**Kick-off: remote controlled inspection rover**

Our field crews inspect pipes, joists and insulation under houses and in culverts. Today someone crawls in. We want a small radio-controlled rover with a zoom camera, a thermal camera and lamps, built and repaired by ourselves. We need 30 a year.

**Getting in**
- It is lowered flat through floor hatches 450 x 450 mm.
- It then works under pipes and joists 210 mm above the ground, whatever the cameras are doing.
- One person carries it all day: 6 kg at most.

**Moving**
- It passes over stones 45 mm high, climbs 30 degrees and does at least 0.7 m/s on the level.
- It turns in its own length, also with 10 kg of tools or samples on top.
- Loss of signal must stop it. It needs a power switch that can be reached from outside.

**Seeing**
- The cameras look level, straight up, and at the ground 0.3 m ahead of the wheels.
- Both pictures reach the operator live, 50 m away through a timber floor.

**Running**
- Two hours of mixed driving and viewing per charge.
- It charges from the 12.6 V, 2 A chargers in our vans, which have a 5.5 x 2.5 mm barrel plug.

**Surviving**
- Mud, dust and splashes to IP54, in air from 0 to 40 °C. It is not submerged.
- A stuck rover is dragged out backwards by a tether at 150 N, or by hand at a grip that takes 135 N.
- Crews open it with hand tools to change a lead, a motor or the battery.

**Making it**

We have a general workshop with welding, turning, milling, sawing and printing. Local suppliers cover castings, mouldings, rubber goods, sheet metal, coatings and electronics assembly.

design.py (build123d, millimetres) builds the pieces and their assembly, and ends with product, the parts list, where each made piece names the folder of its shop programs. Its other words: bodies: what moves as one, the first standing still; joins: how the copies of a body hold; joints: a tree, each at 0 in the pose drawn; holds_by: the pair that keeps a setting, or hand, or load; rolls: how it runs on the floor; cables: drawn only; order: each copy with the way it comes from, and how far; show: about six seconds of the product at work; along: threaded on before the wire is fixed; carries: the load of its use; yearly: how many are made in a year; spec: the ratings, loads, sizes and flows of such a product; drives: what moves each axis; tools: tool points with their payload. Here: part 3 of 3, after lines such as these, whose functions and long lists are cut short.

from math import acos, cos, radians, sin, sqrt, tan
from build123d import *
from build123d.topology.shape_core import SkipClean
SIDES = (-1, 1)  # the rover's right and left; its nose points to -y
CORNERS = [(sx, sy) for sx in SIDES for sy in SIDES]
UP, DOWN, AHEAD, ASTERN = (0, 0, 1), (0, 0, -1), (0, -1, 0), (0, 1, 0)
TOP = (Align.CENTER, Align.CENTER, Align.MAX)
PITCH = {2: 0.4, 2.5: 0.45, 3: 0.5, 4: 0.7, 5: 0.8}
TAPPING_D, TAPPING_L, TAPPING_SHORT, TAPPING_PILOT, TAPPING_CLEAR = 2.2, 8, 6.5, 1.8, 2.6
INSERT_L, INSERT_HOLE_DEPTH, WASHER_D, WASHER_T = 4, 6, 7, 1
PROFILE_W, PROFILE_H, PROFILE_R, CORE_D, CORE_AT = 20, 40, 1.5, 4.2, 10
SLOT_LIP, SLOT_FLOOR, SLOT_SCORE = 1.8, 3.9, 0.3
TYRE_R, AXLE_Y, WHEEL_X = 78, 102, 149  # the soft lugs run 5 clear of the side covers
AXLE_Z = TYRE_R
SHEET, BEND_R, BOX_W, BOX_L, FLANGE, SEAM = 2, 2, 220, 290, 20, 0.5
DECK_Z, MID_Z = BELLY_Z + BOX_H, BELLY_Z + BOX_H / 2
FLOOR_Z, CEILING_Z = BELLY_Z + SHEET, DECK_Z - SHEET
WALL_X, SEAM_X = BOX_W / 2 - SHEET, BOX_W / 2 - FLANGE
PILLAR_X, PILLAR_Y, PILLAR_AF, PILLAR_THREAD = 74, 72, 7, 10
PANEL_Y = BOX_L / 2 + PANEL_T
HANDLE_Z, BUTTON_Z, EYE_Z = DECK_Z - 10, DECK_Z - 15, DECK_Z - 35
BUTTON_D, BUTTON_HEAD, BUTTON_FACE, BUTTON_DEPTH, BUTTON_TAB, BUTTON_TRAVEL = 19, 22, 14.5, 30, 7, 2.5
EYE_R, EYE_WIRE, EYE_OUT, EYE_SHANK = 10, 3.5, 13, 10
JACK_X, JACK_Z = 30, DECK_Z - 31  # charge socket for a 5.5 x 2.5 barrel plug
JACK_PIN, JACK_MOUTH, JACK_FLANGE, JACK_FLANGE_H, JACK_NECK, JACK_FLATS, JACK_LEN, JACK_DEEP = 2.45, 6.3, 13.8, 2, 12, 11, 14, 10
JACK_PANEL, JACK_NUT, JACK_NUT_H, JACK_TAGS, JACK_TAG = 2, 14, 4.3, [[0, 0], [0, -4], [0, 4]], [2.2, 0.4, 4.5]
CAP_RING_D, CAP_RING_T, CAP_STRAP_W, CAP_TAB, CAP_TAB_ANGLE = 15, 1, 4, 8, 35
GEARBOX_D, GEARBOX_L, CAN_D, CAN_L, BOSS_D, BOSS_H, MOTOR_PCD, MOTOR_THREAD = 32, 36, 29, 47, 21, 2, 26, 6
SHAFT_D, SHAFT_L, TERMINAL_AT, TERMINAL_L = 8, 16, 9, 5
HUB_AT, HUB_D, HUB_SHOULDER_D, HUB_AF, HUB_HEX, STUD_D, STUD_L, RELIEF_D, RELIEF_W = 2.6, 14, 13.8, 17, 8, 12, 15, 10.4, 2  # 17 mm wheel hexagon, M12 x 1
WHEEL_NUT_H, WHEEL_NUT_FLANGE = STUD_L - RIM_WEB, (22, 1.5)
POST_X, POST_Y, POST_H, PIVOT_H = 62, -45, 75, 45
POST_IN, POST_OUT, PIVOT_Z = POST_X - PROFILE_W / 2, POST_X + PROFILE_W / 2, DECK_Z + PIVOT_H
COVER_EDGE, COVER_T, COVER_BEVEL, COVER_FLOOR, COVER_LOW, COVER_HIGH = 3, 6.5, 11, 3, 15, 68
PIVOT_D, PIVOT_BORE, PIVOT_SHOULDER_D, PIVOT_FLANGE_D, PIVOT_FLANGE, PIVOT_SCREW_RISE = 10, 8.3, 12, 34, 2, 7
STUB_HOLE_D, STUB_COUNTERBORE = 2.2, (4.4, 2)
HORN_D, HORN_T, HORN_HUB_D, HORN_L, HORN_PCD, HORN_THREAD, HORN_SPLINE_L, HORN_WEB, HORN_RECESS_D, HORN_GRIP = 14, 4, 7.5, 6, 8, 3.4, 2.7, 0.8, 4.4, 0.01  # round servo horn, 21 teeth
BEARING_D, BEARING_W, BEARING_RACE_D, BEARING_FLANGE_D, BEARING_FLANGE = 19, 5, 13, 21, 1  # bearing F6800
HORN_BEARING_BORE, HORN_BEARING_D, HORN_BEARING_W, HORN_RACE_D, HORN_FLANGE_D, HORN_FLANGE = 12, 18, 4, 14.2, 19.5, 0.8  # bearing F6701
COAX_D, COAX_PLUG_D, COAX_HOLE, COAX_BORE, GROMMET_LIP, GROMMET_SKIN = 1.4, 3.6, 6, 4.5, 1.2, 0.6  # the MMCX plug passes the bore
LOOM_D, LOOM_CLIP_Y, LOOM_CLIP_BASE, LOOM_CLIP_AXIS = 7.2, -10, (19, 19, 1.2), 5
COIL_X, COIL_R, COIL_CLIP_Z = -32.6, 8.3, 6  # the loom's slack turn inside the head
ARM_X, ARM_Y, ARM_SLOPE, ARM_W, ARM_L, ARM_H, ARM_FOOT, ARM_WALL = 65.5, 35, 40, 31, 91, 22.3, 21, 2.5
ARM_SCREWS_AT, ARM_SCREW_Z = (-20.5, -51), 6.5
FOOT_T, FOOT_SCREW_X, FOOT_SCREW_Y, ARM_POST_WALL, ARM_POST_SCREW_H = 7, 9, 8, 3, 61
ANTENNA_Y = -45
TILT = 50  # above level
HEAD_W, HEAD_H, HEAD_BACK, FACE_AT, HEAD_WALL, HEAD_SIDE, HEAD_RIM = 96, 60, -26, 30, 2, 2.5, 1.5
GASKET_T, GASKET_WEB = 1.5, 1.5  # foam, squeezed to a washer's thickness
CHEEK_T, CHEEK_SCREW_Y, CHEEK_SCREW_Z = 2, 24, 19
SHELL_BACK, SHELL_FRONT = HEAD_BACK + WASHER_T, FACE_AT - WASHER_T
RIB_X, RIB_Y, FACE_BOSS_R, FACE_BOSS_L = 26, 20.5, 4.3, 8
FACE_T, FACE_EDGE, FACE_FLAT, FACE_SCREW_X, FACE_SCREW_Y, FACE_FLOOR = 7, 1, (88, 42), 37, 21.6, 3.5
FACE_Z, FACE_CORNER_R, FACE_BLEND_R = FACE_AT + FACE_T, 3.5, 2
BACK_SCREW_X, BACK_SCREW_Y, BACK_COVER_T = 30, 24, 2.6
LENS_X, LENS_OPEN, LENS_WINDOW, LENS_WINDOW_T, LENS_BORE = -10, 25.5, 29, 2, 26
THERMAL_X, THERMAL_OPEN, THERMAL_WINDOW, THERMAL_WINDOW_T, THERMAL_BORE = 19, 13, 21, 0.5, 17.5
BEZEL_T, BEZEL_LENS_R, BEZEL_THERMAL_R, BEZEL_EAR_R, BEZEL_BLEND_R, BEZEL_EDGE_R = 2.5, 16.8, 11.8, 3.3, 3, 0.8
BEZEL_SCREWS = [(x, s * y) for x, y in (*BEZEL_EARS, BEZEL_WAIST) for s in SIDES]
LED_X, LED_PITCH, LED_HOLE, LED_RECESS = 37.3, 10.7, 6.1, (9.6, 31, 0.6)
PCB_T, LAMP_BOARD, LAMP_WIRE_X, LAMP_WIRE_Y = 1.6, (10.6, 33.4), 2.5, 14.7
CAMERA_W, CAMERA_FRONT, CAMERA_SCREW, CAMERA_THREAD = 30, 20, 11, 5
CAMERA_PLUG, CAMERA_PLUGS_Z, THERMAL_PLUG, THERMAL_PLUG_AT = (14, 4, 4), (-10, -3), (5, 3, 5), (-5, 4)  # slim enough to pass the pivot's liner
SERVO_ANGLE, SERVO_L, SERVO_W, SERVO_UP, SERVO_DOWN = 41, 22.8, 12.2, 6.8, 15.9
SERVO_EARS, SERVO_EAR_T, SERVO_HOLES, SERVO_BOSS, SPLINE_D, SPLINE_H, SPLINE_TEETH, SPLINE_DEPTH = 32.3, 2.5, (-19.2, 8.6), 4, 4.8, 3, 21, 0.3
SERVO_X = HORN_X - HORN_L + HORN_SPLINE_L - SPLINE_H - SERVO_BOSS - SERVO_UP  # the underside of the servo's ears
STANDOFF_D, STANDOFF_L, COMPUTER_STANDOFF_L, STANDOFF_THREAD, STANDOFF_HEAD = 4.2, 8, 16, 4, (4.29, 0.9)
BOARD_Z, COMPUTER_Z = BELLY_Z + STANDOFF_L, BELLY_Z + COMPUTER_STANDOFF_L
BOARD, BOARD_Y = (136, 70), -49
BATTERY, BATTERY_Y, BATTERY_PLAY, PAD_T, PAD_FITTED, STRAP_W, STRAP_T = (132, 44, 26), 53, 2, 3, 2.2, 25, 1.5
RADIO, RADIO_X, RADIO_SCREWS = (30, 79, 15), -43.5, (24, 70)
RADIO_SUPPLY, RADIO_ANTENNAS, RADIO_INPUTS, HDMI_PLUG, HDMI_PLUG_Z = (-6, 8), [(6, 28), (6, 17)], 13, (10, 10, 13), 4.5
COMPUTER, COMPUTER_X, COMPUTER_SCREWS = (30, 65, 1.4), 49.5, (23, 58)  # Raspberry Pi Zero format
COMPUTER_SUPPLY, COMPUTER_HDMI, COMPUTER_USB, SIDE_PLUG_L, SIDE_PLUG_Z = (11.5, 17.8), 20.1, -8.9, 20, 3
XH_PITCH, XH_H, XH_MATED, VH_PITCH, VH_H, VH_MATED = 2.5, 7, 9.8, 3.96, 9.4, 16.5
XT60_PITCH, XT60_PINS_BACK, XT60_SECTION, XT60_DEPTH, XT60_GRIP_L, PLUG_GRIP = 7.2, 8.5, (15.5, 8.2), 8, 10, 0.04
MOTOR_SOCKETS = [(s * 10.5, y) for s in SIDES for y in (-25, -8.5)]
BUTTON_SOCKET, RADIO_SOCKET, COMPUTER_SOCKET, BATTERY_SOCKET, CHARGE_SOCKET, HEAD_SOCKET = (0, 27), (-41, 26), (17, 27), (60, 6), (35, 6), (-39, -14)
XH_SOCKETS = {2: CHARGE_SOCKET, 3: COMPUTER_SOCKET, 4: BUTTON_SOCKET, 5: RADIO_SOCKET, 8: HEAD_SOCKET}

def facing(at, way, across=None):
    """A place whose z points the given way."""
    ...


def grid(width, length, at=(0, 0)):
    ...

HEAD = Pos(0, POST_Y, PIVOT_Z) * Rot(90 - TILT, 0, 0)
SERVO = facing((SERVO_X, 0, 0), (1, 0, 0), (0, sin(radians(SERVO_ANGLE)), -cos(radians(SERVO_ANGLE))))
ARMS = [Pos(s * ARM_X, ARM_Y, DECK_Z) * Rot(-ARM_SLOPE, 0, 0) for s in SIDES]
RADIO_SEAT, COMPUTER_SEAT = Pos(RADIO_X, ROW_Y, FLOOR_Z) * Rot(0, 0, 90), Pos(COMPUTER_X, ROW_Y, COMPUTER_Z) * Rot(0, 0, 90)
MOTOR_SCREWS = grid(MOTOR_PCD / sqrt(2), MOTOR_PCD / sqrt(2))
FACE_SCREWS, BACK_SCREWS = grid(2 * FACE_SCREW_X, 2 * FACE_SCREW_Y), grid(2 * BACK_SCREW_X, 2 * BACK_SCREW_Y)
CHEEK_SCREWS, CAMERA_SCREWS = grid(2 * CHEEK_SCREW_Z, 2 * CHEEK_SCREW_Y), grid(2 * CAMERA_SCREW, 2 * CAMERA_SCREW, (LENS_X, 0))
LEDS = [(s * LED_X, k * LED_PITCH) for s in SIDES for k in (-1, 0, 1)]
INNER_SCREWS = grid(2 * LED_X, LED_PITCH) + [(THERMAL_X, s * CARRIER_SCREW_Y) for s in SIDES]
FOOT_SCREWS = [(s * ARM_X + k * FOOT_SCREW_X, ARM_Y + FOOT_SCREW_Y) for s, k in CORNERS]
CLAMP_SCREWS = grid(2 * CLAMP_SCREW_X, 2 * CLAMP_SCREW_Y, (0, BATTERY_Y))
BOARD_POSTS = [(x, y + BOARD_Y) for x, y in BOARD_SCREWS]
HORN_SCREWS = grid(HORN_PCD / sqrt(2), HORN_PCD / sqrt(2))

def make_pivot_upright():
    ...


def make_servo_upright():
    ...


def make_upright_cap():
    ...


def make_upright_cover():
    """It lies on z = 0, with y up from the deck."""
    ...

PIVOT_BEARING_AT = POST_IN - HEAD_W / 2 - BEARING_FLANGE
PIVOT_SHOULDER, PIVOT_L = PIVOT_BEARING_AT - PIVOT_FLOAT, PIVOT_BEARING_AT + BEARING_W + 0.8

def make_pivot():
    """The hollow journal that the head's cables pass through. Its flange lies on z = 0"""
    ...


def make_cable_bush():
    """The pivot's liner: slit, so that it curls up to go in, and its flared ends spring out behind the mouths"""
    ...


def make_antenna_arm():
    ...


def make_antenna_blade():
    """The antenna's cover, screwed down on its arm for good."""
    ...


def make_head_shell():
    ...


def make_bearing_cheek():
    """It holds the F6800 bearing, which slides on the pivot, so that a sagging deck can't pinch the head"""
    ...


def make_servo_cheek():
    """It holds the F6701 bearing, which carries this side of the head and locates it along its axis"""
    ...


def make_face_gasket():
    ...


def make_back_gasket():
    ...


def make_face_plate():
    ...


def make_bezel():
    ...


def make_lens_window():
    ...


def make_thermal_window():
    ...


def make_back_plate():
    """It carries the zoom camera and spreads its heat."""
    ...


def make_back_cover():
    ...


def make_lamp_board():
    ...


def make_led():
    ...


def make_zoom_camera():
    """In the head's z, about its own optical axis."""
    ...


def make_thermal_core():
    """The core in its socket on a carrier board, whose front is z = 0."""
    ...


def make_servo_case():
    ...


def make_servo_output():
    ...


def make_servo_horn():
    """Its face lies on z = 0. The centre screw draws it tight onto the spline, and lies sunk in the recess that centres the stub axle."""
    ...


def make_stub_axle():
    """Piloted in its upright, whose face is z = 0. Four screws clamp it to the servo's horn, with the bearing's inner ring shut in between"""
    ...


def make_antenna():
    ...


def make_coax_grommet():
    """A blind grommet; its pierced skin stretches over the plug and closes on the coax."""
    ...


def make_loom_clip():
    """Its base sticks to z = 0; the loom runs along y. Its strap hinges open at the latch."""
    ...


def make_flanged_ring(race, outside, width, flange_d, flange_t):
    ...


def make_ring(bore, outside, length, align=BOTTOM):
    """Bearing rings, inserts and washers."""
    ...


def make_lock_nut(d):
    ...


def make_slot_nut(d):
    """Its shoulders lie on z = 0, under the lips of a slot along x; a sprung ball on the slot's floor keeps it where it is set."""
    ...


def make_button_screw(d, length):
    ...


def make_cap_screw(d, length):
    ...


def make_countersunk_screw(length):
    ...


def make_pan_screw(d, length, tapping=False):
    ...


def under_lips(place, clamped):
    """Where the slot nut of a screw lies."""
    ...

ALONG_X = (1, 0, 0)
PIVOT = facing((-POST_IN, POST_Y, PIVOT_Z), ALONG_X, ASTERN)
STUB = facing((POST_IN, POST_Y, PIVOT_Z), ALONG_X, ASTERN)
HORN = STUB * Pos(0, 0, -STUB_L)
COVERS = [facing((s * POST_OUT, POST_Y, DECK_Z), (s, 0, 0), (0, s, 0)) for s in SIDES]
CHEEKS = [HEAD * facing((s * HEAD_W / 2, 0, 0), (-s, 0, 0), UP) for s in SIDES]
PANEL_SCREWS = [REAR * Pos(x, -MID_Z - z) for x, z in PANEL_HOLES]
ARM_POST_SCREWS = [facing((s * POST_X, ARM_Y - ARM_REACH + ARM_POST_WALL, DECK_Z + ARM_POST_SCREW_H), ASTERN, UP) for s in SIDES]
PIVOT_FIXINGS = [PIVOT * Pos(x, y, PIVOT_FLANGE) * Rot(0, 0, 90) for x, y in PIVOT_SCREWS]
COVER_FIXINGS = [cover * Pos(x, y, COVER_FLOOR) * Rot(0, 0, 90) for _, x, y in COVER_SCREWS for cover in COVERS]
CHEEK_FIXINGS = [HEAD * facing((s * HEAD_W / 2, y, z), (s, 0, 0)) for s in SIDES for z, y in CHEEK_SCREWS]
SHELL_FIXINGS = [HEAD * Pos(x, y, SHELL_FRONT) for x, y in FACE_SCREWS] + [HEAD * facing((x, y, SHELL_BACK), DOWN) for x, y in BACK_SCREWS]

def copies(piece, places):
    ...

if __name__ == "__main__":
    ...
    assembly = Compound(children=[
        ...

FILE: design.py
        *copies(make_loom_clip(), [facing((-POST_X, LOOM_CLIP_Y, CEILING_Z), DOWN, ALONG_X), HEAD * facing((COIL_X, RIB_Y, COIL_CLIP_Z), AHEAD, ALONG_X)]),  # Loom clip
        *copies(make_coax_grommet(), [Pos(s * ARM_X, ARM_Y + FOOT_SCREW_Y, CEILING_Z) for s in SIDES]),  # Coax grommet
        Pos(-POST_X, POST_Y, DECK_Z) * Rot(0, 0, 180) * make_pivot_upright(),  # Pivot upright-1
        Pos(POST_X, POST_Y, DECK_Z) * make_servo_upright(),  # Servo upright-1
        *copies(make_upright_cap(), [Pos(s * POST_X, POST_Y, DECK_Z + POST_H) for s in SIDES]),  # Upright cap
        *copies(make_upright_cover(), COVERS),  # Upright cover
        PIVOT * make_pivot(),  # Pivot-1
        PIVOT * make_cable_bush(),  # Cable bush-1
        *copies(make_countersunk_screw(6), PIVOT_FIXINGS),  # Pivot screw
        *copies(make_slot_nut(3), [under_lips(p, PIVOT_FLANGE) for p in PIVOT_FIXINGS] + [under_lips(p, COVER_FLOOR) for p in COVER_FIXINGS[:4]]),  # Slot nut M3
        *copies(make_button_screw(3, 8), COVER_FIXINGS[:4]),  # Lower cover screw
        *copies(make_button_screw(2.5, 8), COVER_FIXINGS[4:]),  # Upper cover screw
        *copies(make_button_screw(3, 6), [facing((x, y, CEILING_Z), DOWN) for x, y in FOOT_SCREWS]),  # Foot screw
        *copies(make_antenna_arm(), ARMS),  # Antenna arm
        *copies(make_antenna_blade(), ARMS),  # Antenna blade
        *copies(make_antenna(), [arm * Pos(0, ANTENNA_Y, ARM_H + 2.5) for arm in ARMS]),  # Antenna
        *copies(make_button_screw(5, 8), ARM_POST_SCREWS + PANEL_SCREWS),  # Screw M5x8

        HEAD * make_head_shell(),  # Head shell-1
        CHEEKS[0] * make_bearing_cheek(),  # Bearing cheek-1
        CHEEKS[1] * make_servo_cheek(),  # Servo cheek-1
        PIVOT * Pos(0, 0, PIVOT_BEARING_AT) * make_ring(PIVOT_D, BEARING_RACE_D - 0.1, BEARING_W),  # Bearing inner ring-1
        PIVOT * Pos(0, 0, PIVOT_BEARING_AT) * make_flanged_ring(BEARING_RACE_D, BEARING_D, BEARING_W, BEARING_FLANGE_D, BEARING_FLANGE),  # Bearing outer ring-1
        CHEEKS[1] * Pos(0, 0, -HORN_FLANGE) * make_ring(HORN_BEARING_BORE, HORN_RACE_D - 0.1, HORN_BEARING_W),  # Horn bearing inner ring-1
        CHEEKS[1] * Pos(0, 0, -HORN_FLANGE) * make_flanged_ring(HORN_RACE_D, HORN_BEARING_D, HORN_BEARING_W, HORN_FLANGE_D, HORN_FLANGE),  # Horn bearing outer ring-1
        HEAD * SERVO * make_servo_case(),  # Servo case-1
        STUB * Pos(0, 0, SERVO_X - POST_IN) * make_servo_output(),  # Servo output-1
        HORN * make_servo_horn(),  # Servo horn-1
        HORN * Pos(0, 0, HORN_SPLINE_L + HORN_WEB - HORN_L) * make_pan_screw(2, 4),  # Horn screw-1
        STUB * make_stub_axle(),  # Stub axle-1

        *copies(make_pan_screw(2, 8), [STUB * Pos(x, y, -STUB_COUNTERBORE[1]) for x, y in HORN_SCREWS]),  # Stub screw
        *copies(make_pan_screw(2, 16), [STUB * Pos(s * CORE_AT, 0, PROFILE_W / 2 + SLOT_FLOOR) for s in SIDES]),  # Servo screw
        HEAD * SERVO * Pos(SERVO_HOLES[0], 0, HEAD_W / 2 - SERVO_X) * make_cap_screw(2, 25),  # Ear screw-1
        HEAD * SERVO * Pos(SERVO_HOLES[0], 0) * Rot(180, 0, 30) * make_lock_nut(2),  # Servo nut-1
        *copies(make_pan_screw(2, 6), [HEAD * facing((x, y, HEAD_BACK - SHEET), DOWN) for x, y in CAMERA_SCREWS]),  # Screw M2
        *copies(make_ring(3, 4, INSERT_L, TOP), SHELL_FIXINGS + [facing((x, y, DECK_Z), DOWN) for x, y in FOOT_SCREWS]),  # Insert M3
        *copies(make_ring(2.5, 3.5, INSERT_L, TOP), [p * Pos(0, 0, -CHEEK_T) for p in CHEEK_FIXINGS]),  # Insert M2.5
        *copies(make_ring(3.2, WASHER_D, WASHER_T), SHELL_FIXINGS),  # Washer
        HEAD * Pos(0, 0, SHELL_FRONT) * make_face_gasket(),  # Face gasket-1
        HEAD * Pos(0, 0, SHELL_BACK - GASKET_T) * make_back_gasket(),  # Back gasket-1
        HEAD * Pos(0, 0, FACE_AT) * make_face_plate(),  # Face plate-1
        *copies(make_cap_screw(3, 8), [HEAD * Pos(x, y, FACE_AT + FACE_FLOOR) for x, y in FACE_SCREWS]),  # Face screw
        HEAD * Pos(LENS_X, 0, FACE_Z - LENS_WINDOW_T) * make_lens_window(),  # Lens window-1
        HEAD * Pos(THERMAL_X, 0, FACE_Z - THERMAL_WINDOW_T) * make_thermal_window(),  # Thermal window-1
        HEAD * Pos(0, 0, FACE_Z) * make_bezel(),  # Bezel-1
        *copies(make_pan_screw(TAPPING_D, TAPPING_L, True), [HEAD * Pos(x, y, FACE_Z + BEZEL_T) for x, y in BEZEL_SCREWS] + [HEAD * SERVO * facing((SERVO_HOLES[1], 0, 0), DOWN)]
                + [arm * facing((s * ARM_W / 2, y, ARM_SCREW_Z), (s, 0, 0)) for arm in ARMS for s in SIDES for y in ARM_SCREWS_AT]),  # Tapping screw
        *copies(make_pan_screw(TAPPING_D, TAPPING_SHORT, True), [HEAD * facing((x, y, FACE_AT - PCB_T), DOWN) for x, y in INNER_SCREWS]),  # Short tapping screw
        *copies(make_lamp_board(), [HEAD * Pos(s * LED_X, 0, FACE_AT - PCB_T) for s in SIDES]),  # Lamp board
        *copies(make_led(), [HEAD * Pos(x, y, FACE_AT) for x, y in LEDS]),  # LED
        HEAD * Pos(THERMAL_X, 0, FACE_AT) * make_thermal_core(),  # Thermal camera-1
        HEAD * Pos(LENS_X, 0, 0) * make_zoom_camera(),  # Zoom camera-1
        HEAD * Pos(0, 0, HEAD_BACK - SHEET) * make_back_plate(),  # Back plate-1
        HEAD * Pos(0, 0, HEAD_BACK - SHEET - BACK_COVER_T) * make_back_cover(),  # Back cover-1
        *copies(make_button_screw(3, 10), [HEAD * facing((x, y, HEAD_BACK - SHEET - BACK_COVER_T), DOWN) for x, y in BACK_SCREWS]),  # Back screw
    ])


def named(piece, *numbers):
    return [f"{piece}-{n}" for n in numbers]


def span(piece, first, last):
    return named(piece, *range(first, last + 1))


def made(name, material, finish, **flags):
    return {name: {"folder": name.lower().replace(" ", "_"), "material": material, "finish": finish, **flags}}


def bought(name, what, material=None, finish=None, grams=None, threads=None, **flags):
    entry = {"bought": what, "material": material, "finish": finish, "grams": grams, "threads": threads, **flags}
    return {name: {key: value for key, value in entry.items() if value}}


def thread(d, start, end, at=((0, 0),), male=False, pitch=None):
    return [{"male": male, "d": d, "pitch": pitch or PITCH[d], "from": [x, y, start], "to": [x, y, end]} for x, y in at]


YELLOW, BLACK, ANODISED, STAINLESS = "#f7b500 paint", "#1d1e21 plastic", "#232427 anodised", "stainless steel"
SHEET_ALLOY, PROFILE_ALLOY, BAR_ALLOY = "aluminium 5052-H32", "aluminium 6063-T6", "aluminium 6061-T6"
PACK_VOLTS, LAMP_VOLTS, SERVO_VOLTS, SERVO_STALL, SERVO_AMPS = 11.1, 4.2, 7.4, 1, 2
LAMP_AMPS, LAMP_BALLAST_OHMS = 0.21, 6.8  # all six LEDs at most, and their common ballast on the main board
LAMP_BOARD_VOLTS = round(LAMP_VOLTS - LAMP_AMPS * LAMP_BALLAST_OHMS, 2)
MOTOR_VOLTS, MOTOR_RPM, MOTOR_OHMS, MOTOR_IDLE_AMPS, MOTOR_NM_PER_AMP, MOTOR_RATED = 12, 120, 0.9, 0.3, 0.7, 1.5
MOTOR_LIMIT_AMPS = 5.6  # each bridge's current limit, which sets the peak torque
MOTOR_PEAK = round((MOTOR_LIMIT_AMPS - MOTOR_IDLE_AMPS) * MOTOR_NM_PER_AMP, 1)
GEARMOTOR = (f"planetary gear motor 32 mm, three steel stages 100:1, {MOTOR_VOLTS} V, {MOTOR_RPM} rpm, {MOTOR_OHMS} ohm, "
             f"{MOTOR_RATED} N m at {MOTOR_IDLE_AMPS + MOTOR_RATED / MOTOR_NM_PER_AMP:.1f} A, 4.5 N m for short spells, 8 mm shaft with key")
WHEEL_BEARING = "ball bearing 6801-2RS, 12 x 21 x 5, sealed, stainless"
HORN_BEARING = "flanged ball bearing F6701-2RS, 12 x 18 x 4, sealed"
TILT_SERVO = f"brushless micro servo 23 x 12, aluminium case, steel gears, ball bearings, 270 deg, {SERVO_VOLTS} V, stall {SERVO_STALL} N m at {SERVO_AMPS} A"
TILT_BEARING = "flanged ball bearing F6800-2RS, 10 x 19 x 5, sealed"
SWITCH = "panel push button 19 mm, latching, flush, 5 A, lit 12 V"
CHARGE_JACK = "DC barrel socket, panel 5.5 x 2.5, M12, 24 V 5 A"

PIECES = {
    **made("Belly", SHEET_ALLOY, YELLOW), **made("Deck", SHEET_ALLOY, YELLOW), **made("Side cover", SHEET_ALLOY, YELLOW), **made("Rear panel", SHEET_ALLOY, YELLOW),
    **made("Upright cap", SHEET_ALLOY, YELLOW), **made("Back plate", SHEET_ALLOY, YELLOW),
    **made("Front rail", PROFILE_ALLOY, ANODISED), **made("Corner rail", PROFILE_ALLOY, ANODISED),
    **made("Pivot upright", PROFILE_ALLOY, ANODISED), **made("Servo upright", PROFILE_ALLOY, ANODISED),
    **made("Handle", BAR_ALLOY, ANODISED), **made("Motor plate", BAR_ALLOY, "aluminium"), **made("Bearing cap", BAR_ALLOY, ANODISED), **made("Hub", "stainless steel 420", STAINLESS),
    **made("Pivot", "stainless steel 303", STAINLESS), **made("Stub axle", BAR_ALLOY, "aluminium"),
    **made("Edge seal", "rubber EPDM", "black rubber"), **made("Front seal", "foam", "black foam"), **made("End seal", "foam", "black foam"), **made("Seal frame", "PETG", BLACK),
    **made("Face gasket", "foam", "black foam"), **made("Back gasket", "foam", "black foam"),
    **made("Battery pad", "foam", "dark grey foam"), **made("Foam ring", "foam", "grey foam"),
    **made("Battery clamp", "PETG", BLACK), **made("Upright cover", "ASA", "#33363d plastic"), **made("Antenna arm", "ASA", BLACK), **made("Antenna blade", "PA12", "#303134 plastic"),
    **made("Head shell", "ASA", BLACK), **made("Bearing cheek", "ASA", "#f7b500 plastic"), **made("Servo cheek", "ASA", BLACK), **made("Back cover", "ASA", BLACK),
    **made("Face plate", "ASA", "#66799a plastic"), **made("Bezel", "PETG", "#e0362c plastic"),
    **made("Lens window", "acrylic", "clear"),
    **made("Main board", "FR4", "green plastic"), **made("Lamp board", "FR4", "white plastic"), **made("Loom bush", "PA12", BLACK, flexible=True),

    **bought("Gearbox", GEARMOTOR, "steel and zinc", "steel", 125, thread(3, 0, -MOTOR_THREAD, MOTOR_SCREWS)),
    **bought("Motor", GEARMOTOR, "zinc steel", "grey zinc steel", 110), **bought("Motor shaft", GEARMOTOR, "steel C45", "steel", 11),
    **bought("Shaft seal", "rotary shaft seal 15 x 21 x 4, two lips, nbr", "rubber NBR", "black rubber", 1.3),
    **bought("Wheel bearing inner ring", WHEEL_BEARING, "stainless steel 420", "steel", 1.9), **bought("Wheel bearing outer ring", WHEEL_BEARING, "stainless steel 420", "steel", 4.1),
    **bought("Circlip", "shaft circlip DIN 471 12 x 1, groove 11.5 x 1.1", "spring steel", "blackened steel", 0.5, flexible=True),
    **bought("Tyre", "model truck tyre 156 x 68, all-terrain tread", "rubber NR", "#2b2c2f rubber", 205),
    **bought("Rim", "model truck rim 79 x 54, 17 mm hexagon", "PA6-GF30", "#141416 plastic", 62),
    **bought("Wheel nut", "serrated flange wheel nut M12 x 1, 17 across flats", "aluminium", ANODISED, 4, thread(STUD_D, 0, WHEEL_NUT_H, pitch=1)),
    **bought("Servo case", TILT_SERVO, "aluminium", "black paint", 20),
    **bought("Servo output", TILT_SERVO, "steel", "steel", 1, thread(2, SERVO_UP + SERVO_BOSS + SPLINE_H, SERVO_UP + SERVO_BOSS - 1)),
    **bought("Servo horn", "round servo horn 14 across, tight on a 21-tooth 4.8 spline, four M2 on an 8 circle", "aluminium 7075-T6", ANODISED, 1.5, thread(2, 0, -HORN_THREAD, HORN_SCREWS)),
    **bought("Horn bearing inner ring", HORN_BEARING, "bearing steel 100Cr6", "steel", 1), **bought("Horn bearing outer ring", HORN_BEARING, "bearing steel 100Cr6", "steel", 2.4),
    **bought("Bearing inner ring", TILT_BEARING, "bearing steel 100Cr6", "steel", 1.8), **bought("Bearing outer ring", TILT_BEARING, "bearing steel 100Cr6", "steel", 4.2),
    **bought("Zoom camera", "zoom block camera 1080p, optical zoom, HDMI on a micro-coaxial socket, 12 V 2.5 W", "aluminium", "#0c0c0e paint", 75,
             thread(2, HEAD_BACK, HEAD_BACK + CAMERA_THREAD, [(x - LENS_X, y) for x, y in CAMERA_SCREWS])),
    **bought("Thermal camera", "thermal camera core 160 x 120 on USB carrier, 5 V 0.5 W", "FR4", "black plastic", 6),
    **bought("Thermal window", "long-wave infrared window, polyethylene, 21 x 0.5", "HDPE", "white plastic", 0.2),
    **bought("LED", "straw-hat LED 5 mm, white, 3.1 V 100 mA", "epoxy", "#e4e8c4 plastic", 0.2),
    **bought("Radio", "HD video and control radio air unit, 2.4 GHz, 7 to 12 V 4 W", "aluminium", "black paint", 68, thread(2.5, 0, 5, grid(*RADIO_SCREWS))),
    **bought("Antenna", "adhesive strip antenna 2.4 GHz, 70 x 12, with coax lead", "FR4", "black plastic", 2),
    **bought("Computer", "single-board computer 65 x 30, 5 V 2 W", "FR4", "green plastic", 14),
    **bought("Battery", f"lithium polymer battery pack {PACK_VOLTS} V 5 Ah, 35 A, with protection board, balancer and thermistor", "lithium cells", "blue plastic", 350),
    **bought("Battery strap", "hook-and-loop battery strap 25 x 250", "fabric", "black fabric", 5),
    **bought("Power switch", SWITCH, "stainless steel 304", STAINLESS, 21.6, thread(BUTTON_D, 0, -16, male=True, pitch=1)),
    **bought("Power button", SWITCH, "stainless steel 304", "#2f9df0 plastic", 3.6),
    **bought("Switch nut", "panel nut M19 x 1", "nickel brass", "nickel", 4.2, thread(BUTTON_D, 0, 3, pitch=1)),
    **bought("Charge socket", CHARGE_JACK, "PA6-GF30", "black plastic", 2, thread(JACK_NECK, 0, -JACK_LEN, male=True, pitch=1)),
    **bought("Socket contacts", CHARGE_JACK, "nickel brass", "nickel", 0.45),
    **bought("Socket nut", CHARGE_JACK, "nickel brass", "nickel", 2.1, thread(JACK_NECK, -JACK_PANEL, -JACK_PANEL - JACK_NUT_H, pitch=1)),
    **bought("Socket cap", "dust cap for a 5.5 mm barrel socket, with pull tab, strap and 12 mm ring", "silicone", "black rubber", 0.7),
    **bought("Motor socket", "JST VH socket, 2-way, 10 A", "PA6", "white plastic", 0.7), **bought("Motor plug", "JST VH plug, 2-way, 10 A", "PA6", "white plastic", 0.8),
    **{name: entry for n in XH_SOCKETS for kind in ("Socket", "Plug") for name, entry in bought(f"{kind} {n}-way", f"JST XH {kind.lower()}, {n}-way, 3 A", "PA6", "white plastic", 0.3).items()},
    **bought("Battery socket", "XT60PW socket, 30 A", "PA6", "yellow plastic", 4), **bought("Battery plug", "XT60 plug, 30 A", "PA6", "yellow plastic", 3.3),
    **bought("Tether eye", "eye bolt M4 x 10, stainless A2", "stainless steel 304", STAINLESS, 7, thread(4, 0, -EYE_SHANK, male=True)),
    **bought("Loom clip", "self-adhesive nylon cable clamp with a latch that opens, for a 7 mm bundle, base 19 x 19", "PA6", "white plastic", 0.8),
    **bought("Coax grommet", "rubber grommet, blind, for a 6 mm hole, 6 x 4.5, 2 mm panel", "rubber EPDM", "black rubber", 0.2),
    **bought("Cable bush", "slit nylon cable bush, 7.6 bore, flared at both ends", "PA6", "white plastic", 0.1, flexible=True),
    **bought("Washer", "thick flat washer 3.2 x 7 x 1, stainless A2", "stainless steel 304", STAINLESS, 0.2),
    **bought("Pillar", "hexagon standoff M4 x 40, female-female, 7 across flats, aluminium", "aluminium", "aluminium", 4,
             thread(4, 0, PILLAR_THREAD) + thread(4, PROFILE_H, PROFILE_H - PILLAR_THREAD)),
    **bought("Slot nut M5", "spring-ball slot nut for profile 20, slot 6, M5, steel", "mild steel", "zinc steel", 1.7, thread(5, 1.3, -3.1)),
    **bought("Slot nut M3", "spring-ball slot nut for profile 20, slot 6, M3, steel", "mild steel", "zinc steel", 2.1, thread(3, 1.3, -3.1)),
    **{name: entry for d, length, grams in ((3, STANDOFF_L, 0.7), (2.5, COMPUTER_STANDOFF_L, 1.5)) for name, entry in bought(
        f"Standoff M{d}", f"round-head clinch standoff M{d} x {length}, closed end, steel", "zinc steel", "zinc steel", grams, thread(d, length, length - STANDOFF_THREAD)).items()},
    **bought("Insert M3", "INSERT M3x4"), **bought("Insert M2.5", "INSERT M2.5x4"),
    # Screws in metal threads take medium thread-locker, a kind safe for plastics on the printed pieces, except where a lock nut holds them.
    **{name: {"bought": size, "finish": STAINLESS} for name, size in {
        "Frame screw": "ISO7380 M5x6", "Screw M5x8": "ISO7380 M5x8", "Core screw": "ISO7380 M5x12", "Screw M4": "ISO7380 M4x10", "Motor screw": "ISO4762 M3x40",
        "Board screw": "ISO7380 M3x5", "Foot screw": "ISO7380 M3x6", "Lower cover screw": "ISO7380 M3x8", "Back screw": "ISO7380 M3x10",
        "Computer screw": "ISO7380 M2.5x4", "Screw M2.5": "ISO7380 M2.5x6", "Upper cover screw": "ISO7380 M2.5x8", "Face screw": "ISO4762 M3x8", "Clamp screw": "ISO7380 M3x8",
        "Pivot screw": "ISO10642 M3x6", "Screw M2": "ISO7045 M2x6", "Servo screw": "ISO7045 M2x16", "Ear screw": "ISO4762 M2x25",
        "Horn screw": "ISO7045 M2x4", "Stub screw": "ISO7045 M2x8",
        "Tapping screw": "TAPPING 2.2x8", "Short tapping screw": "TAPPING 2.2x6.5", "Servo nut": "ISO10511 M2", "Eye nut": "ISO10511 M4"}.items()},
}

WHEEL_NAMES = ["front right wheel", "rear right wheel", "front left wheel", "rear left wheel"]
HEAD_PARTS = (["Head shell-1", "Bearing cheek-1", "Servo cheek-1", "Bearing outer ring-1", "Horn bearing outer ring-1", "Servo case-1", "Ear screw-1", "Servo nut-1", "Loom clip-2",
               "Face gasket-1", "Back gasket-1", "Face plate-1", "Lens window-1", "Thermal window-1", "Bezel-1", "Thermal camera-1", "Zoom camera-1", "Back plate-1", "Back cover-1"]
              + span("Screw M2", 1, 4) + span("Insert M3", 1, 8) + span("Insert M2.5", 1, 8) + span("Face screw", 1, 4) + span("Tapping screw", 1, 7) + span("Short tapping screw", 1, 6)
              + span("Lamp board", 1, 2) + span("LED", 1, 6) + span("Back screw", 1, 4) + span("Screw M2.5", 5, 12) + span("Washer", 1, 8))
SOCKETS = span("Motor socket", 1, 4) + ["Battery socket-1"] + [f"Socket {n}-way-1" for n in XH_SOCKETS]
PLUGS = [name.replace("socket", "plug").replace("Socket", "Plug") for name in SOCKETS]
STANDOFFS = span("Standoff M3", 1, len(BOARD_POSTS + CLAMP_SCREWS)) + span("Standoff M2.5", 1, 4)

# A bead of neutral silicone beds every joint that stays shut in service: belly, side covers, rear panel and seal frame on the rails and on each other, bearing caps,
# uprights' feet and caps, pivot, cheeks, thermal window and LEDs. The deck and the cables stay dry of it. It holds nothing, and is not drawn
JOINS = ([[name, "Belly-1", "press"] for name in STANDOFFS]  # clinched: the sheet flows into a groove under the head
         + [[name, "Main board-1", "solder"] for name in SOCKETS]
         + [[plug, socket, "press"] for plug, socket in zip(PLUGS, SOCKETS)]  # their contacts and latches hold them, and they unplug by hand
         + [[f"Shaft seal-{n}", f"Bearing cap-{n}", "press"] for n in range(1, 5)]  # the rubber jacket's oversize is not drawn
         # Each wheel bearing is pressed by one ring, and its other ring slides into place; the inner bearing's takes retaining compound, of the kind that comes apart
         + [join for n in range(1, 5) for join in ([f"Wheel bearing inner ring-{2 * n}", f"Hub-{n}", "press"], [f"Wheel bearing outer ring-{2 * n - 1}", f"Motor plate-{n}", "press"],
                                                   [f"Wheel bearing inner ring-{2 * n - 1}", f"Hub-{n}", "glue"])]
         + [[f"Circlip-{n}", f"Hub-{n}", "snap"] for n in range(1, 5)]
         + [[f"Tyre-{n}", f"Rim-{n}", "glue"] for n in range(1, 5)]
         + [[f"Edge seal-{n}", "Belly-1" if n < 3 else "Deck-1", "glue"] for n in range(1, 5)]
         + [join for n in (1, 2) for join in ([f"Front seal-{n}", "Front rail-1", "glue"], [f"Battery pad-{n}", "Belly-1", "glue"])]
         + [[f"End seal-{n}", name, "glue"] for n in (1, 2) for name in ("Corner rail-1", "Corner rail-2", "Seal frame-1")]
         + [[name, "Head shell-1", "press"] for name in span("Insert M3", 1, 8) + span("Insert M2.5", 1, 8)]  # knurled, and melted in with a hot iron
         + [[f"Insert M3-{9 + k}", f"Antenna arm-{1 + k // 2}", "press"] for k in range(4)]  # melted in likewise
         + [[f"Antenna-{n}", f"Antenna blade-{n}", "glue"] for n in (1, 2)]
         + [[f"LED-{1 + k}", f"Lamp board-{1 + k // 3}", "solder"] for k in range(6)]
         + [["Servo horn-1", "Servo output-1", "press"], ["Bearing outer ring-1", "Bearing cheek-1", "press"], ["Cable bush-1", "Pivot-1", "snap"],
            ["Socket cap-1", "Charge socket-1", "press"], ["Loom bush-1", "Deck-1", "snap"], ["Loom clip-1", "Deck-1", "glue"], ["Loom clip-2", "Head shell-1", "glue"],
            ["Horn bearing outer ring-1", "Servo cheek-1", "press"], ["Battery strap-1", "Battery clamp-1", "tie"], ["Battery strap-1", "Battery-1", "tie"], ["Lens window-1", "Face plate-1", "glue"]])


# ---------------------------------------------------------------- order of assembly

def put(names, way=None, travel=30):
    step = {"put": [names] if isinstance(names, str) else names}
    return {**step, "from": list(way), "travel": travel} if way else step


def group(name, *steps):
    return {"group": name, "steps": list(steps)}


def aim(place, way):
    return tuple(round(v, 4) for v in (place * Pos(*way)).position - place.position)


def across(side):
    return (side, 0, 0)


SIGHT, REVERSE = aim(HEAD, UP), aim(HEAD, DOWN)
OFF_ARM, INTO_ARM = aim(ARMS[0], UP), aim(ARMS[0], DOWN)
HALVES = list(enumerate(SIDES))


def wheel_bearing(k):
    return [f"Wheel bearing outer ring-{k}", f"Wheel bearing inner ring-{k}"]


REAR_STEPS = [
    *[group(f"corner {k + 1}", put(f"Corner rail-{1 + k}"), put(named("Slot nut M5", *range(2 + 2 * k, 17, 4), *[n + 2 * k for n in (17, 18, 21, 22)]), across(s), 60)) for k, s in HALVES],
    group("charge socket", put(["Charge socket-1", "Socket contacts-1"]), put("Socket cap-1", ASTERN)),  # the cap's ring is stretched over the flange
    group("rear", put("Rear panel-1"), put("Tether eye-1", ASTERN), put("Eye nut-1", AHEAD), put("Seal frame-1", AHEAD),
          put(["Power switch-1", "Power button-1"], ASTERN, 50), put("Switch nut-1", AHEAD, 50), put("@charge socket", ASTERN), put("Socket nut-1", AHEAD), put("Handle-1", ASTERN), put(span("Screw M4", 9, 10), AHEAD),
          *[put(f"@corner {k + 1}", AHEAD) for k in range(2)], put(span("Screw M5x8", 3, 10), ASTERN), put("End seal-1", DOWN), put("End seal-2", UP))]

BOX_STEPS = [
    put("Belly-1"), put(STANDOFFS, DOWN), *[put(f"Edge seal-{1 + k}", across(s)) for k, s in HALVES],
    group("front rail", put("Front rail-1"), *[put(named("Slot nut M5", *range(1 + 2 * k, 17, 4)), across(s), 50) for k, s in HALVES], put("Front seal-1", DOWN), put("Front seal-2", UP)),
    put("@front rail", UP), *REAR_STEPS, put("@rear", UP, 50),
    put(span("Frame screw", 1, 4), DOWN), put(span("Pillar", 1, 4), UP), put(span("Screw M4", 1, 4), DOWN),
    put("Radio-1", UP, 50), put(span("Screw M2.5", 1, 4), DOWN),
    group("main board", put("Main board-1"), put(SOCKETS, UP)), put("@main board", UP, 50), put(span("Board screw", 1, 6), UP, 50),
    put("Computer-1", UP, 50), put(span("Computer screw", 1, 4), UP, 50),
    put(span("Battery pad", 1, 2), UP, 50), put("Battery clamp-1", UP, 50), put(span("Clamp screw", 1, 4), UP, 50), put("Battery-1", UP, 50), {"put": ["Battery strap-1"], "in_place": "tied"}]

SIDE_STEPS = [step for k, s in HALVES for step in (
    # The seal meets nothing but its cone and track. The outer bearing is then pushed on by its inner ring, with the hub's stud on the press table; the inner one is pushed in by its outer ring.
    *[step for n in (1 + 2 * k, 2 + 2 * k) for step in (
        group(f"axle {n}", put(f"Bearing cap-{n}"), put(f"Shaft seal-{n}", across(s)), put(f"Hub-{n}", across(s), 40), put(wheel_bearing(2 * n), across(-s)), put(f"Circlip-{n}", across(-s))),
        group(f"plate {n}", put(f"Motor plate-{n}"), put(wheel_bearing(2 * n - 1), across(-s))))],
    group(f"side {k + 1}", put(f"Side cover-{1 + k}"),
          *[step for n in (1 + 2 * k, 2 + 2 * k) for step in (
              put(f"@plate {n}", across(-s)), put(f"@axle {n}", across(s)), put([f"Gearbox-{n}", f"Motor-{n}", f"Motor shaft-{n}"], across(-s), 50))],
          put(span("Motor screw", 1 + 8 * k, 8 + 8 * k), across(s), 50)),
    put(f"@side {k + 1}", across(s), 110), put(span("Core screw", 1 + 4 * k, 4 + 4 * k), across(s)))] + [put(span("Frame screw", 9, 12), DOWN), put(span("Frame screw", 13, 16), UP)]

HEAD_STEPS = [
    *[group(f"lamp {k + 1}", put(f"Lamp board-{1 + k}"), put(span("LED", 1 + 3 * k, 3 + 3 * k), SIGHT)) for k in range(2)],
    group("face", put("Face plate-1"), put(["Lens window-1", "Thermal window-1"], SIGHT), put("Bezel-1", SIGHT), put(span("Tapping screw", 1, 6), SIGHT),
          put("@lamp 1", REVERSE), put("@lamp 2", REVERSE), put("Thermal camera-1", REVERSE), put(span("Short tapping screw", 1, 6), REVERSE)),
    group("servo", put("Servo cheek-1"), put(["Servo case-1", "Servo output-1"], across(-1), 40), put("Servo horn-1", ALONG_X), put("Horn screw-1", ALONG_X),
          put(["Horn bearing outer ring-1", "Horn bearing inner ring-1"], ALONG_X), put("Stub axle-1", ALONG_X), put(span("Stub screw", 1, 4), ALONG_X),
          put("Ear screw-1", ALONG_X), put(["Servo nut-1", "Tapping screw-7"], across(-1))),  # the stub axle centres the servo before its ears are screwed down
    group("cheek", put("Bearing cheek-1"), put(["Bearing outer ring-1", "Bearing inner ring-1"], across(-1))),
    group("camera", put("Back plate-1"), put("Zoom camera-1", SIGHT), put(span("Screw M2", 1, 4), REVERSE)),
    group("pivot upright", put("Pivot upright-1"), put(named("Slot nut M3", 1, 2, 3, 5) + ["Slot nut M5-25"], UP, 80), put("Pivot-1", ALONG_X), put("Cable bush-1", ALONG_X),
          put(span("Pivot screw", 1, 2), ALONG_X)),
    group("servo upright", put("Servo upright-1"), put(named("Slot nut M3", 4, 6) + ["Slot nut M5-26"], UP, 80)),
    group("head", put("Head shell-1"), put(span("Insert M3", 1, 4), SIGHT), put(span("Insert M3", 5, 8), REVERSE), *[put(span("Insert M2.5", 1 + 4 * k, 4 + 4 * k), across(s)) for k, s in HALVES],
          put("@cheek", across(-1)), put("@servo", ALONG_X, 45), *[put(span("Screw M2.5", 5 + 4 * k, 8 + 4 * k), across(s)) for k, s in HALVES],
          put("Face gasket-1", SIGHT), put(span("Washer", 1, 4), SIGHT), put("@face", SIGHT), put(span("Face screw", 1, 4), SIGHT),
          put("Loom clip-2", REVERSE, 50), put("@pivot upright", across(-1)), put("@servo upright", ALONG_X), put(span("Servo screw", 1, 2), ALONG_X),
          # The ready-made USB and video leads go up the upright and through the pivot, slim plug first. The other leads go down with bare crimped contacts,
          # which click into the 8-way plug below the upright. The zoom camera is plugged in behind the head, and its leads' loop folds in above it.
          put("Back gasket-1", REVERSE), put(span("Washer", 5, 8), REVERSE), put("@camera", REVERSE, 70), put("Back cover-1", REVERSE), put(span("Back screw", 1, 4), REVERSE))]

DECK_STEPS = [
    *[group(f"arm {k + 1}", put(f"Antenna arm-{1 + k}"), put(span("Insert M3", 9 + 2 * k, 10 + 2 * k), DOWN)) for k in range(2)],
    *[group(f"blade {k + 1}", put(f"Antenna blade-{1 + k}"), put(f"Antenna-{1 + k}", INTO_ARM)) for k in range(2)],
    group("deck", put("Deck-1"), *[put(f"Edge seal-{3 + k}", across(s)) for k, s in HALVES], put("Loom clip-1", DOWN),
          put(span("Coax grommet", 1, 2), UP),
          # The head's three plugs drop through the deck's bare opening one by one; the bush and the clip then close round the loom. The head comes off the same way, unopened.
          put("@head", UP), put(span("Core screw", 9, 12), DOWN), put("Loom bush-1", DOWN),
          *[step for k, s in HALVES for step in (
              put(f"@arm {k + 1}", UP, 90), put(span("Foot screw", 1 + 2 * k, 2 + 2 * k), DOWN), put(f"Screw M5x8-{1 + k}", ASTERN, 40), put(f"@blade {k + 1}", OFF_ARM),
              put(span("Tapping screw", 8 + 4 * k, 9 + 4 * k), across(-1), 15), put(span("Tapping screw", 10 + 4 * k, 11 + 4 * k), ALONG_X, 15),
              put(f"Upright cover-{1 + k}", across(s)), put(named("Lower cover screw", 1 + k, 3 + k), across(s)), put(f"Upper cover screw-{1 + k}", across(s)))],
          put(span("Upright cap", 1, 2), UP), put(span("Core screw", 13, 16), UP)),
    # The loom's slack lets the deck be held up while its leads are plugged in
    put([name for name in PLUGS if name != "Battery plug-1"], UP, 50), put("Battery plug-1", ALONG_X, 12),
    put("@deck", UP), put(span("Frame screw", 5, 8) + span("Screw M4", 5, 8), UP)]

WHEEL_STEPS = [step for n, (s, _) in enumerate(CORNERS, 1) for step in (
    # The foam rings are folded into the tyre, and its beads stretched over the rim's lips
    group(f"wheel {n}", put(f"Tyre-{n}"), put(f"Foam ring-{2 * n - 1}", across(s), 70), put(f"Foam ring-{2 * n}", across(s), 70), put(f"Rim-{n}", across(s), 70)),
    put(f"@wheel {n}", across(s), 70), put(f"Wheel nut-{n}", across(s), 40))]


# ---------------------------------------------------------------- cables

def way(r, corners):
    """Points and directions along straight runs, with bends of this radius."""
    corners = [Vector(c) for c in corners]
    runs = [(b - a).normalized() for a, b in zip(corners, corners[1:])]
    marks = [(corners[0], runs[0])]
    for corner, before, after in zip(corners[1:], runs, runs[1:]):
        half = radians(before.get_angle(after)) / 2
        marks += [(corner - before * r * tan(half), before), (corner + (after - before).normalized() * r * (1 / cos(half) - 1), (before + after).normalized()), (corner + after * r * tan(half), after)]
    return marks + [(corners[-1], runs[-1])]


def lead(d, colour, **ways):
    """A cable along the given ways, each on its body."""
    return {"d": d, "finish": f"{colour} plastic", "through": [[body, *[[round(v, 3) for v in vector] for vector in mark]] for body, marks in ways.items() for mark in marks]}


def cable(d, colour, corners):
    return lead(d, colour, frame=way(BEND * d, corners))


def arch_over(start, end, z):
    return [start, (*start[:2], z), (*end[:2], z), end]


def rise(end, z):
    return [end, (*end[:2], z)]


def plug_top(socket, height=XH_MATED, pin=0):
    return (socket[0], socket[1] + BOARD_Y + pin, BOARD_Z + PCB_T + height)


def in_head(*points):
    return [(HEAD * Pos(*p)).position for p in points]


def alongside(marks, offset):
    """The way of a lead that keeps its lane in a bundle."""
    offset, shifted, before = Vector(offset), [], marks[0][1]
    for at, after in marks:
        offset -= (before + after) * (offset.dot(after) / (1 + before.dot(after)))
        shifted.append((at + offset, after))
        before = after
    return shifted


def loom(d, colour, lane, below, turn_z, inside):
    """From a plug in the box, along its lane in the loom and round the slack turn; it leaves the bundle at turn_z of the head."""
    down, coil = alongside(LOOM, (0, *lane)), alongside(COIL, (0, *lane))
    (start, _), (clip, back) = down[-1], coil[-1]
    box = way(BEND * d, [start, *below(start)])
    head = way(BEND * d, [clip, clip + back * (COIL_CLIP_Z - turn_z), *in_head(*inside(turn_z))])
    return lead(d, colour, frame=[(at, -run) for at, run in reversed(down + box[1:])], head=coil[1:] + head[1:])


def to_head_plug(pin, x):
    """Out of the loom at x, and down into this way of the 8-way plug."""
    top = plug_top(HEAD_SOCKET, pin=(pin - 4.5) * XH_PITCH)
    return lambda start: [(x, start.Y, start.Z), *rise(top, start.Z)[::-1]]


def on_radio(x, y, z):
    return tuple((RADIO_SEAT * Pos(x, y, z)).position)


def on_computer(x, y, z):
    return tuple((COMPUTER_SEAT * Pos(x, y, z)).position)


def to_input(side):
    """Down into one of the radio's video inputs."""
    return rise(on_radio(side * RADIO_INPUTS / 2, -(RADIO[1] + HDMI_PLUG[1]) / 2, HDMI_PLUG_Z + HDMI_PLUG[2]), LOW_RUN)[::-1]


def from_side_plug(y, out):
    return [on_computer(-COMPUTER[0] / 2 - SIDE_PLUG_L - k, y, SIDE_PLUG_Z) for k in (0, out)]


def up_arm(k):
    x, y = SIDES[k] * ARM_X, ARM_Y + FOOT_SCREW_Y
    return [(x, y, COAX_RUN), (x, y, DECK_Z + 14), *[(ARMS[k] * Pos(0, y, z)).position for y, z in ((-22, 16), (-30, ARM_H + 1.5))]]


def service_loop(left, right, front, plug_z):
    """Forward over the zoom camera and back to its plug from the far side. The S unfolds, so that the camera comes 70 out of the head with its plugs in."""
    return lambda turn_z: [(left, LOOP_HIGH, turn_z), (left, LOOP_HIGH, front), (right, LOOP_HIGH, front), (right, PLUG_Y, plug_z), (LENS_X + CAMERA_PLUG[0] / 2, PLUG_Y, plug_z)]


def under_roof(*onward):
    """Out from under the corner rib and across along the head's top wall, clear of the camera's way out."""
    return lambda turn_z: [(x, y, turn_z) for x, y in (*CLIMB, (onward[0][0], ROOF_RUN))] + list(onward)


def on_servo(x, z):
    return tuple((SERVO * Pos(x, 0, z)).position)


def lamp_link(t, colour):
    """One core from the left lamp board under the zoom camera to the right one."""
    z = 23.6 + t * 0.7
    ends = [[(s * LED_X + t * LAMP_WIRE_X, -LAMP_WIRE_Y, LAMP_BACK), (s * LED_X + t * LAMP_WIRE_X, -LAMP_WIRE_Y, z), (s * 28, -19, z)][::-s] for s in SIDES]
    return lead(1.1, colour, head=way(BEND * 1.1, in_head(*ends[0], *ends[1])))


def battery_lead(t, colour):
    """t is 1 for the outer lane."""
    lane, y = t * XT60_PITCH / 2, BOARD_Y + BATTERY_SOCKET[1]
    high, low = FLOOR_Z + PAD_FITTED + BATTERY[2] / 2, BOARD_Z + PCB_T + XT60_SECTION[1] / 2
    return cable(4, colour, [(BATTERY[0] / 2, BATTERY_Y + lane, high), (BATTERY_LOOP + lane, BATTERY_Y + lane, high), (BATTERY_LOOP + lane, y - lane, low), (BATTERY_SOCKET[0] + XT60_DEPTH + XT60_GRIP_L, y - lane, low)])


BEND = 3.2  # bend radius in cable diameters

COAX_RUN, MOTOR_RUNS, HIGH_RUN, LOW_RUN, CHARGE_RUN, BATTERY_LOOP = 87.3, (90.2, 92.6), 91, 84, FLOOR_Z + 4, 95
LOOM_RUN, LOOM_HIGH, LOOP_X, LOOP_Y, LOOM_END_X = 82, CEILING_Z - LOOM_CLIP_AXIS, -97, (4, BOARD_Y + HEAD_SOCKET[1]), -70
LAMP_BACK, PLUG_Y, PIVOT_END = FACE_AT - PCB_T, (CAMERA_W + CAMERA_PLUG[1]) / 2, PIVOT_L - POST_IN
# From the pivot's mouth down the right upright, through the clip under the deck, and round a loop that lets the deck lift 100 with its plugs in
LOOM = (way(7.5, [(PIVOT_END, POST_Y, PIVOT_Z), *rise((-POST_X, POST_Y, PIVOT_Z), DECK_Z)])
        + way(10.2, [*rise((-POST_X, POST_Y, DECK_Z), LOOM_RUN), (-POST_X, POST_Y + 14, LOOM_RUN), (-POST_X, LOOM_CLIP_Y - 8, LOOM_HIGH), (-POST_X, LOOP_Y[0], LOOM_HIGH),
                     (LOOP_X, LOOP_Y[0], LOOM_HIGH), (LOOP_X, LOOP_Y[1], LOOM_RUN), (LOOM_END_X, LOOP_Y[1], LOOM_RUN)])[1:])
# From the same mouth one slack turn round the axis to the clip in the head. The tilt winds and unwinds it, and the loom is loose in the pivot,
# so 0.23 m between the two clips share each quarter turn, and no plug or solder joint is pulled.
COIL = way(COIL_R, in_head((PIVOT_END, 0, 0), *[(COIL_X, y, z) for y, z in ((0, 0), (4.5, -21), (-16.5, -21), (-16.5, 20), (RIB_Y - LOOM_CLIP_AXIS, 20), (RIB_Y - LOOM_CLIP_AXIS, COIL_CLIP_Z))]))
THERMAL_LEAD, SERVO_LEAD = (THERMAL_X + THERMAL_PLUG_AT[0], THERMAL_PLUG_AT[1]), ((sum(SERVO_HOLES) + SERVO_L) / 2, 3 - SERVO_DOWN)
LOOP_HIGH, ROOF_RUN = 22, 26
CLIMB = [(-24, 19.5), (-17, ROOF_RUN)]

# Supply rails
#   11.1 V, 25 A at most: pack with protection board -> two 12 AWG leads -> XT60 -> 30 A fuse -> MOSFETs, switched by the power button, which so cuts all drives
#   5 V, 2 A (step-down): controller, computer and through it the thermal camera;  7.4 V, 2 A (step-down): servo;  9 V, 1 A (step-down): radio;  4.2 V, 0.5 A (step-down): lamps
#   12.6 V, 2 A from the charger: charge socket -> twin lead -> 2-way plug -> 3 A resettable fuse -> the XT60, ahead of the switch
# Loads and inputs
#   Four wheel motors: a 12 A MOSFET bridge each, on a shunt whose comparator limits it to 5.6 A; two 18 AWG leads from a VH plug. No encoders.
#     A second shunt in each motor's lead reads the winding's current either way, driven, chopped or braking. From its square the controller works out the heat:
#     a stalled motor is rested after 5 s, and all four wheels stop with it, so that none is dragged. Braking is ramped, and eased when the lead passes 5.6 A.
#   Tilt servo, with its own potentiometer: 7.4 V and pulse, three cores from the 8-way plug through the pivot. The controller reads its current,
#     and switches its converter off after 1 s over 1 A; a 0.75 A resettable fuse, which the 2 A of a stall trips, backs that up.
#   Zoom camera: 11.1 V behind a 0.5 A resettable fuse and zoom pulse, three cores from the 8-way plug; HDMI on a micro-coaxial lead to the radio
#   Thermal camera: USB through the pivot to the computer, whose HDMI goes to the radio's second input
#   Lamps: 4.2 V behind their common ballast, which limits a short to 0.62 A and is rated 3 W to bear it, and a switched return; two cores from the 8-way plug to the left lamp board, and two on to the right one
#   Radio: 9 V, serial control and telemetry, five cores; one coax to each antenna.  Computer: 5 V and palette, three cores.
#   Power button: contact, and light ring behind a 0.1 A resettable fuse, four cores
#   Accelerometer on the main board: the controller cuts forward drive when the nose is more than 15 degrees up, or 50 when the driver has set it for an empty run
CABLES = [
    *[cable(1.8, colour, arch_over(plug_top(socket, VH_MATED, -t * sy * VH_PITCH / 2), (socket[0], sy * (AXLE_Y + t * TERMINAL_AT), AXLE_Z + 1.4), z))
      for socket, (_, sy) in zip(MOTOR_SOCKETS, CORNERS) for t, colour, z in zip(SIDES, ("black", "red")[::sy], MOTOR_RUNS)],
    *[battery_lead(t, colour) for t, colour in zip(SIDES, ("black", "red"))],
    cable(2.8, "black", [(JACK_X, PANEL_Y + CAP_RING_T - JACK_LEN - JACK_TAG[2], JACK_Z), (JACK_X, 125, JACK_Z), (JACK_X, 113, CHARGE_RUN), *rise((JACK_X, 83, CHARGE_RUN), HIGH_RUN),
                         (42, 30, HIGH_RUN), *rise(plug_top(CHARGE_SOCKET), HIGH_RUN)[::-1]]),
    cable(2.8, "blue", [*rise(plug_top(BUTTON_SOCKET), HIGH_RUN), (0, 84, HIGH_RUN), (0, 99, BUTTON_Z), (0, PANEL_Y - BUTTON_DEPTH - BUTTON_TAB, BUTTON_Z)]),
    cable(2.8, "grey", arch_over(plug_top(RADIO_SOCKET), on_radio(*RADIO_SUPPLY, RADIO[2] + 4), LOW_RUN + 0.2)),
    cable(2.4, "grey", arch_over(plug_top(COMPUTER_SOCKET), on_computer(*COMPUTER_SUPPLY, COMPUTER[2] + XH_MATED), HIGH_RUN)),
    cable(2.6, "black", [*from_side_plug(COMPUTER_HDMI, 10), (8, -40, LOW_RUN), (10, 0, LOW_RUN), *to_input(1)]),
    *[cable(COAX_D, "black", [*rise(on_radio(*RADIO_ANTENNAS[k], RADIO[2] + 5), COAX_RUN), *[(x, y, COAX_RUN) for x, y in slack], *up_arm(k)])
      for k, slack in enumerate(([(-30, 17), (-30, 62), (-ARM_X, 62)], [(-40, -8), (85, -8), (85, ARM_Y + FOOT_SCREW_Y)]))],
    loom(2.6, "black", (0, 2.3), lambda start: [(-62, start.Y, start.Z), (-45, -45, LOW_RUN), *to_input(-1)], -14, service_loop(-14.5, 10, 23, CAMERA_PLUGS_Z[1])),
    loom(1.8, "grey", (-2.3, 0.6), to_head_plug(7, -60), -9, service_loop(-19, 13, 26, CAMERA_PLUGS_Z[0])),
    loom(2, "blue", (2.3, 0.6), lambda start: [(-58, start.Y, start.Z), (-40, -49, 85), (58.4, -49, 85), *from_side_plug(COMPUTER_USB, 7)[::-1]], -17.5,
         under_roof((21, 14, -2), (*THERMAL_LEAD, 13), (*THERMAL_LEAD, LAMP_BACK - THERMAL_PLUG[2]))),
    loom(1.8, "orange", (1.3, -2.1), to_head_plug(2, -60), -20, under_roof(on_servo(SERVO_LEAD[0] + 15, SERVO_LEAD[1]), on_servo(*SERVO_LEAD))),
    *[loom(1.1, colour, lane, to_head_plug(pin, -60), z, under_roof((23.5 + t, 17, -17 - t), (LED_X + t * LAMP_WIRE_X, LAMP_WIRE_Y, 0), (LED_X + t * LAMP_WIRE_X, LAMP_WIRE_Y, LAMP_BACK)))
      for t, colour, lane, pin, z in zip(SIDES, ("red", "black"), ((-1.7, -1.6), (-0.6, -2.6)), (5, 4), (-22, -23.5))],
    *[lamp_link(t, colour) for t, colour in zip(SIDES, ("red", "black"))],
]

product = {
    "name": "Underfloor inspection rover",
    "yearly": 30,
    "pieces": PIECES,
    "bodies": {
        "frame": ["Belly-1"],
        **{name: [f"{piece}-{n}" for piece in ("Motor shaft", "Hub", "Rim", "Tyre", "Wheel nut", "Circlip")] + span("Wheel bearing inner ring", 2 * n - 1, 2 * n) + span("Foam ring", 2 * n - 1, 2 * n)
           for n, name in enumerate(WHEEL_NAMES, 1)},
        "head": HEAD_PARTS,
        "button": ["Power button-1"]},
    "joins": JOINS,
    "joints": [
        *[{"name": name, "type": "hinge", "on": "frame", "moves": name, "at": [sx * WALL_X, sy * AXLE_Y, AXLE_Z], "axis": [1, 0, 0]} for name, (sx, sy) in zip(WHEEL_NAMES, CORNERS)],
        {"name": "tilt", "type": "hinge", "on": "frame", "moves": "head", "at": [0, POST_Y, PIVOT_Z], "axis": [-1, 0, 0], "range": [-90 - TILT, 90 - TILT]},
        # The switch's own latch keeps it on, a little short of the end of this stroke, and its spring brings it back
        {"name": "power", "type": "slide", "on": "frame", "moves": "button", "at": [0, PANEL_Y, BUTTON_Z], "axis": list(AHEAD), "range": [0, BUTTON_TRAVEL], "holds_by": ["Power button-1", "Power switch-1"]}],
    "drives": [
        *[{"joint": name, "by": [f"Gearbox-{n}", f"Motor shaft-{n}"], "rated": MOTOR_RATED, "peak": MOTOR_PEAK,
           "speed": round(6 * MOTOR_RPM * PACK_VOLTS / MOTOR_VOLTS)} for n, name in enumerate(WHEEL_NAMES, 1)],
        # The servo's output stands still on the upright, and its case turns with the head
        {"joint": "tilt", "by": ["Servo output-1", "Servo case-1"], "rated": 0.3 * SERVO_STALL, "peak": SERVO_STALL, "speed": 180}],
    "tools": [{"on": "Deck-1", "at": [0, 0, DECK_Z], "payload_kg": 10}, {"on": "Zoom camera-1", "at": list((HEAD * Pos(LENS_X, 0, FACE_Z)).position), "payload_kg": 0}],
    "rolls": {"along": list(AHEAD), "wheels": [[name, f"Tyre-{n}"] for n, name in enumerate(WHEEL_NAMES, 1)]},
    "carries": [{"on": ["Deck-1"], "newtons": 100}],
    "cables": CABLES,
    "order": BOX_STEPS + SIDE_STEPS + HEAD_STEPS + DECK_STEPS + WHEEL_STEPS,
    "show": [
        {"move": {"tilt": -TILT}, "seconds": 0.6}, {"light": True, "seconds": 0.3}, {"move": {"roll": 400}, "seconds": 1.5},
        {"move": {"tilt": 90 - TILT}, "seconds": 0.9}, {"move": {"tilt": -45 - TILT}, "seconds": 1.1}, {"move": {"roll": 0, "tilt": 0}, "seconds": 1.6}],
    "spec": {"size": [360, 360, None], "grams": 4500, "volts": PACK_VOLTS, "watts": 25, "run_hours": 2,
             "loads": [{"on": "Handle-1", "newtons": 135, "way": list(ASTERN)}, {"on": "Tether eye-1", "newtons": 150, "way": list(ASTERN)}]},
}
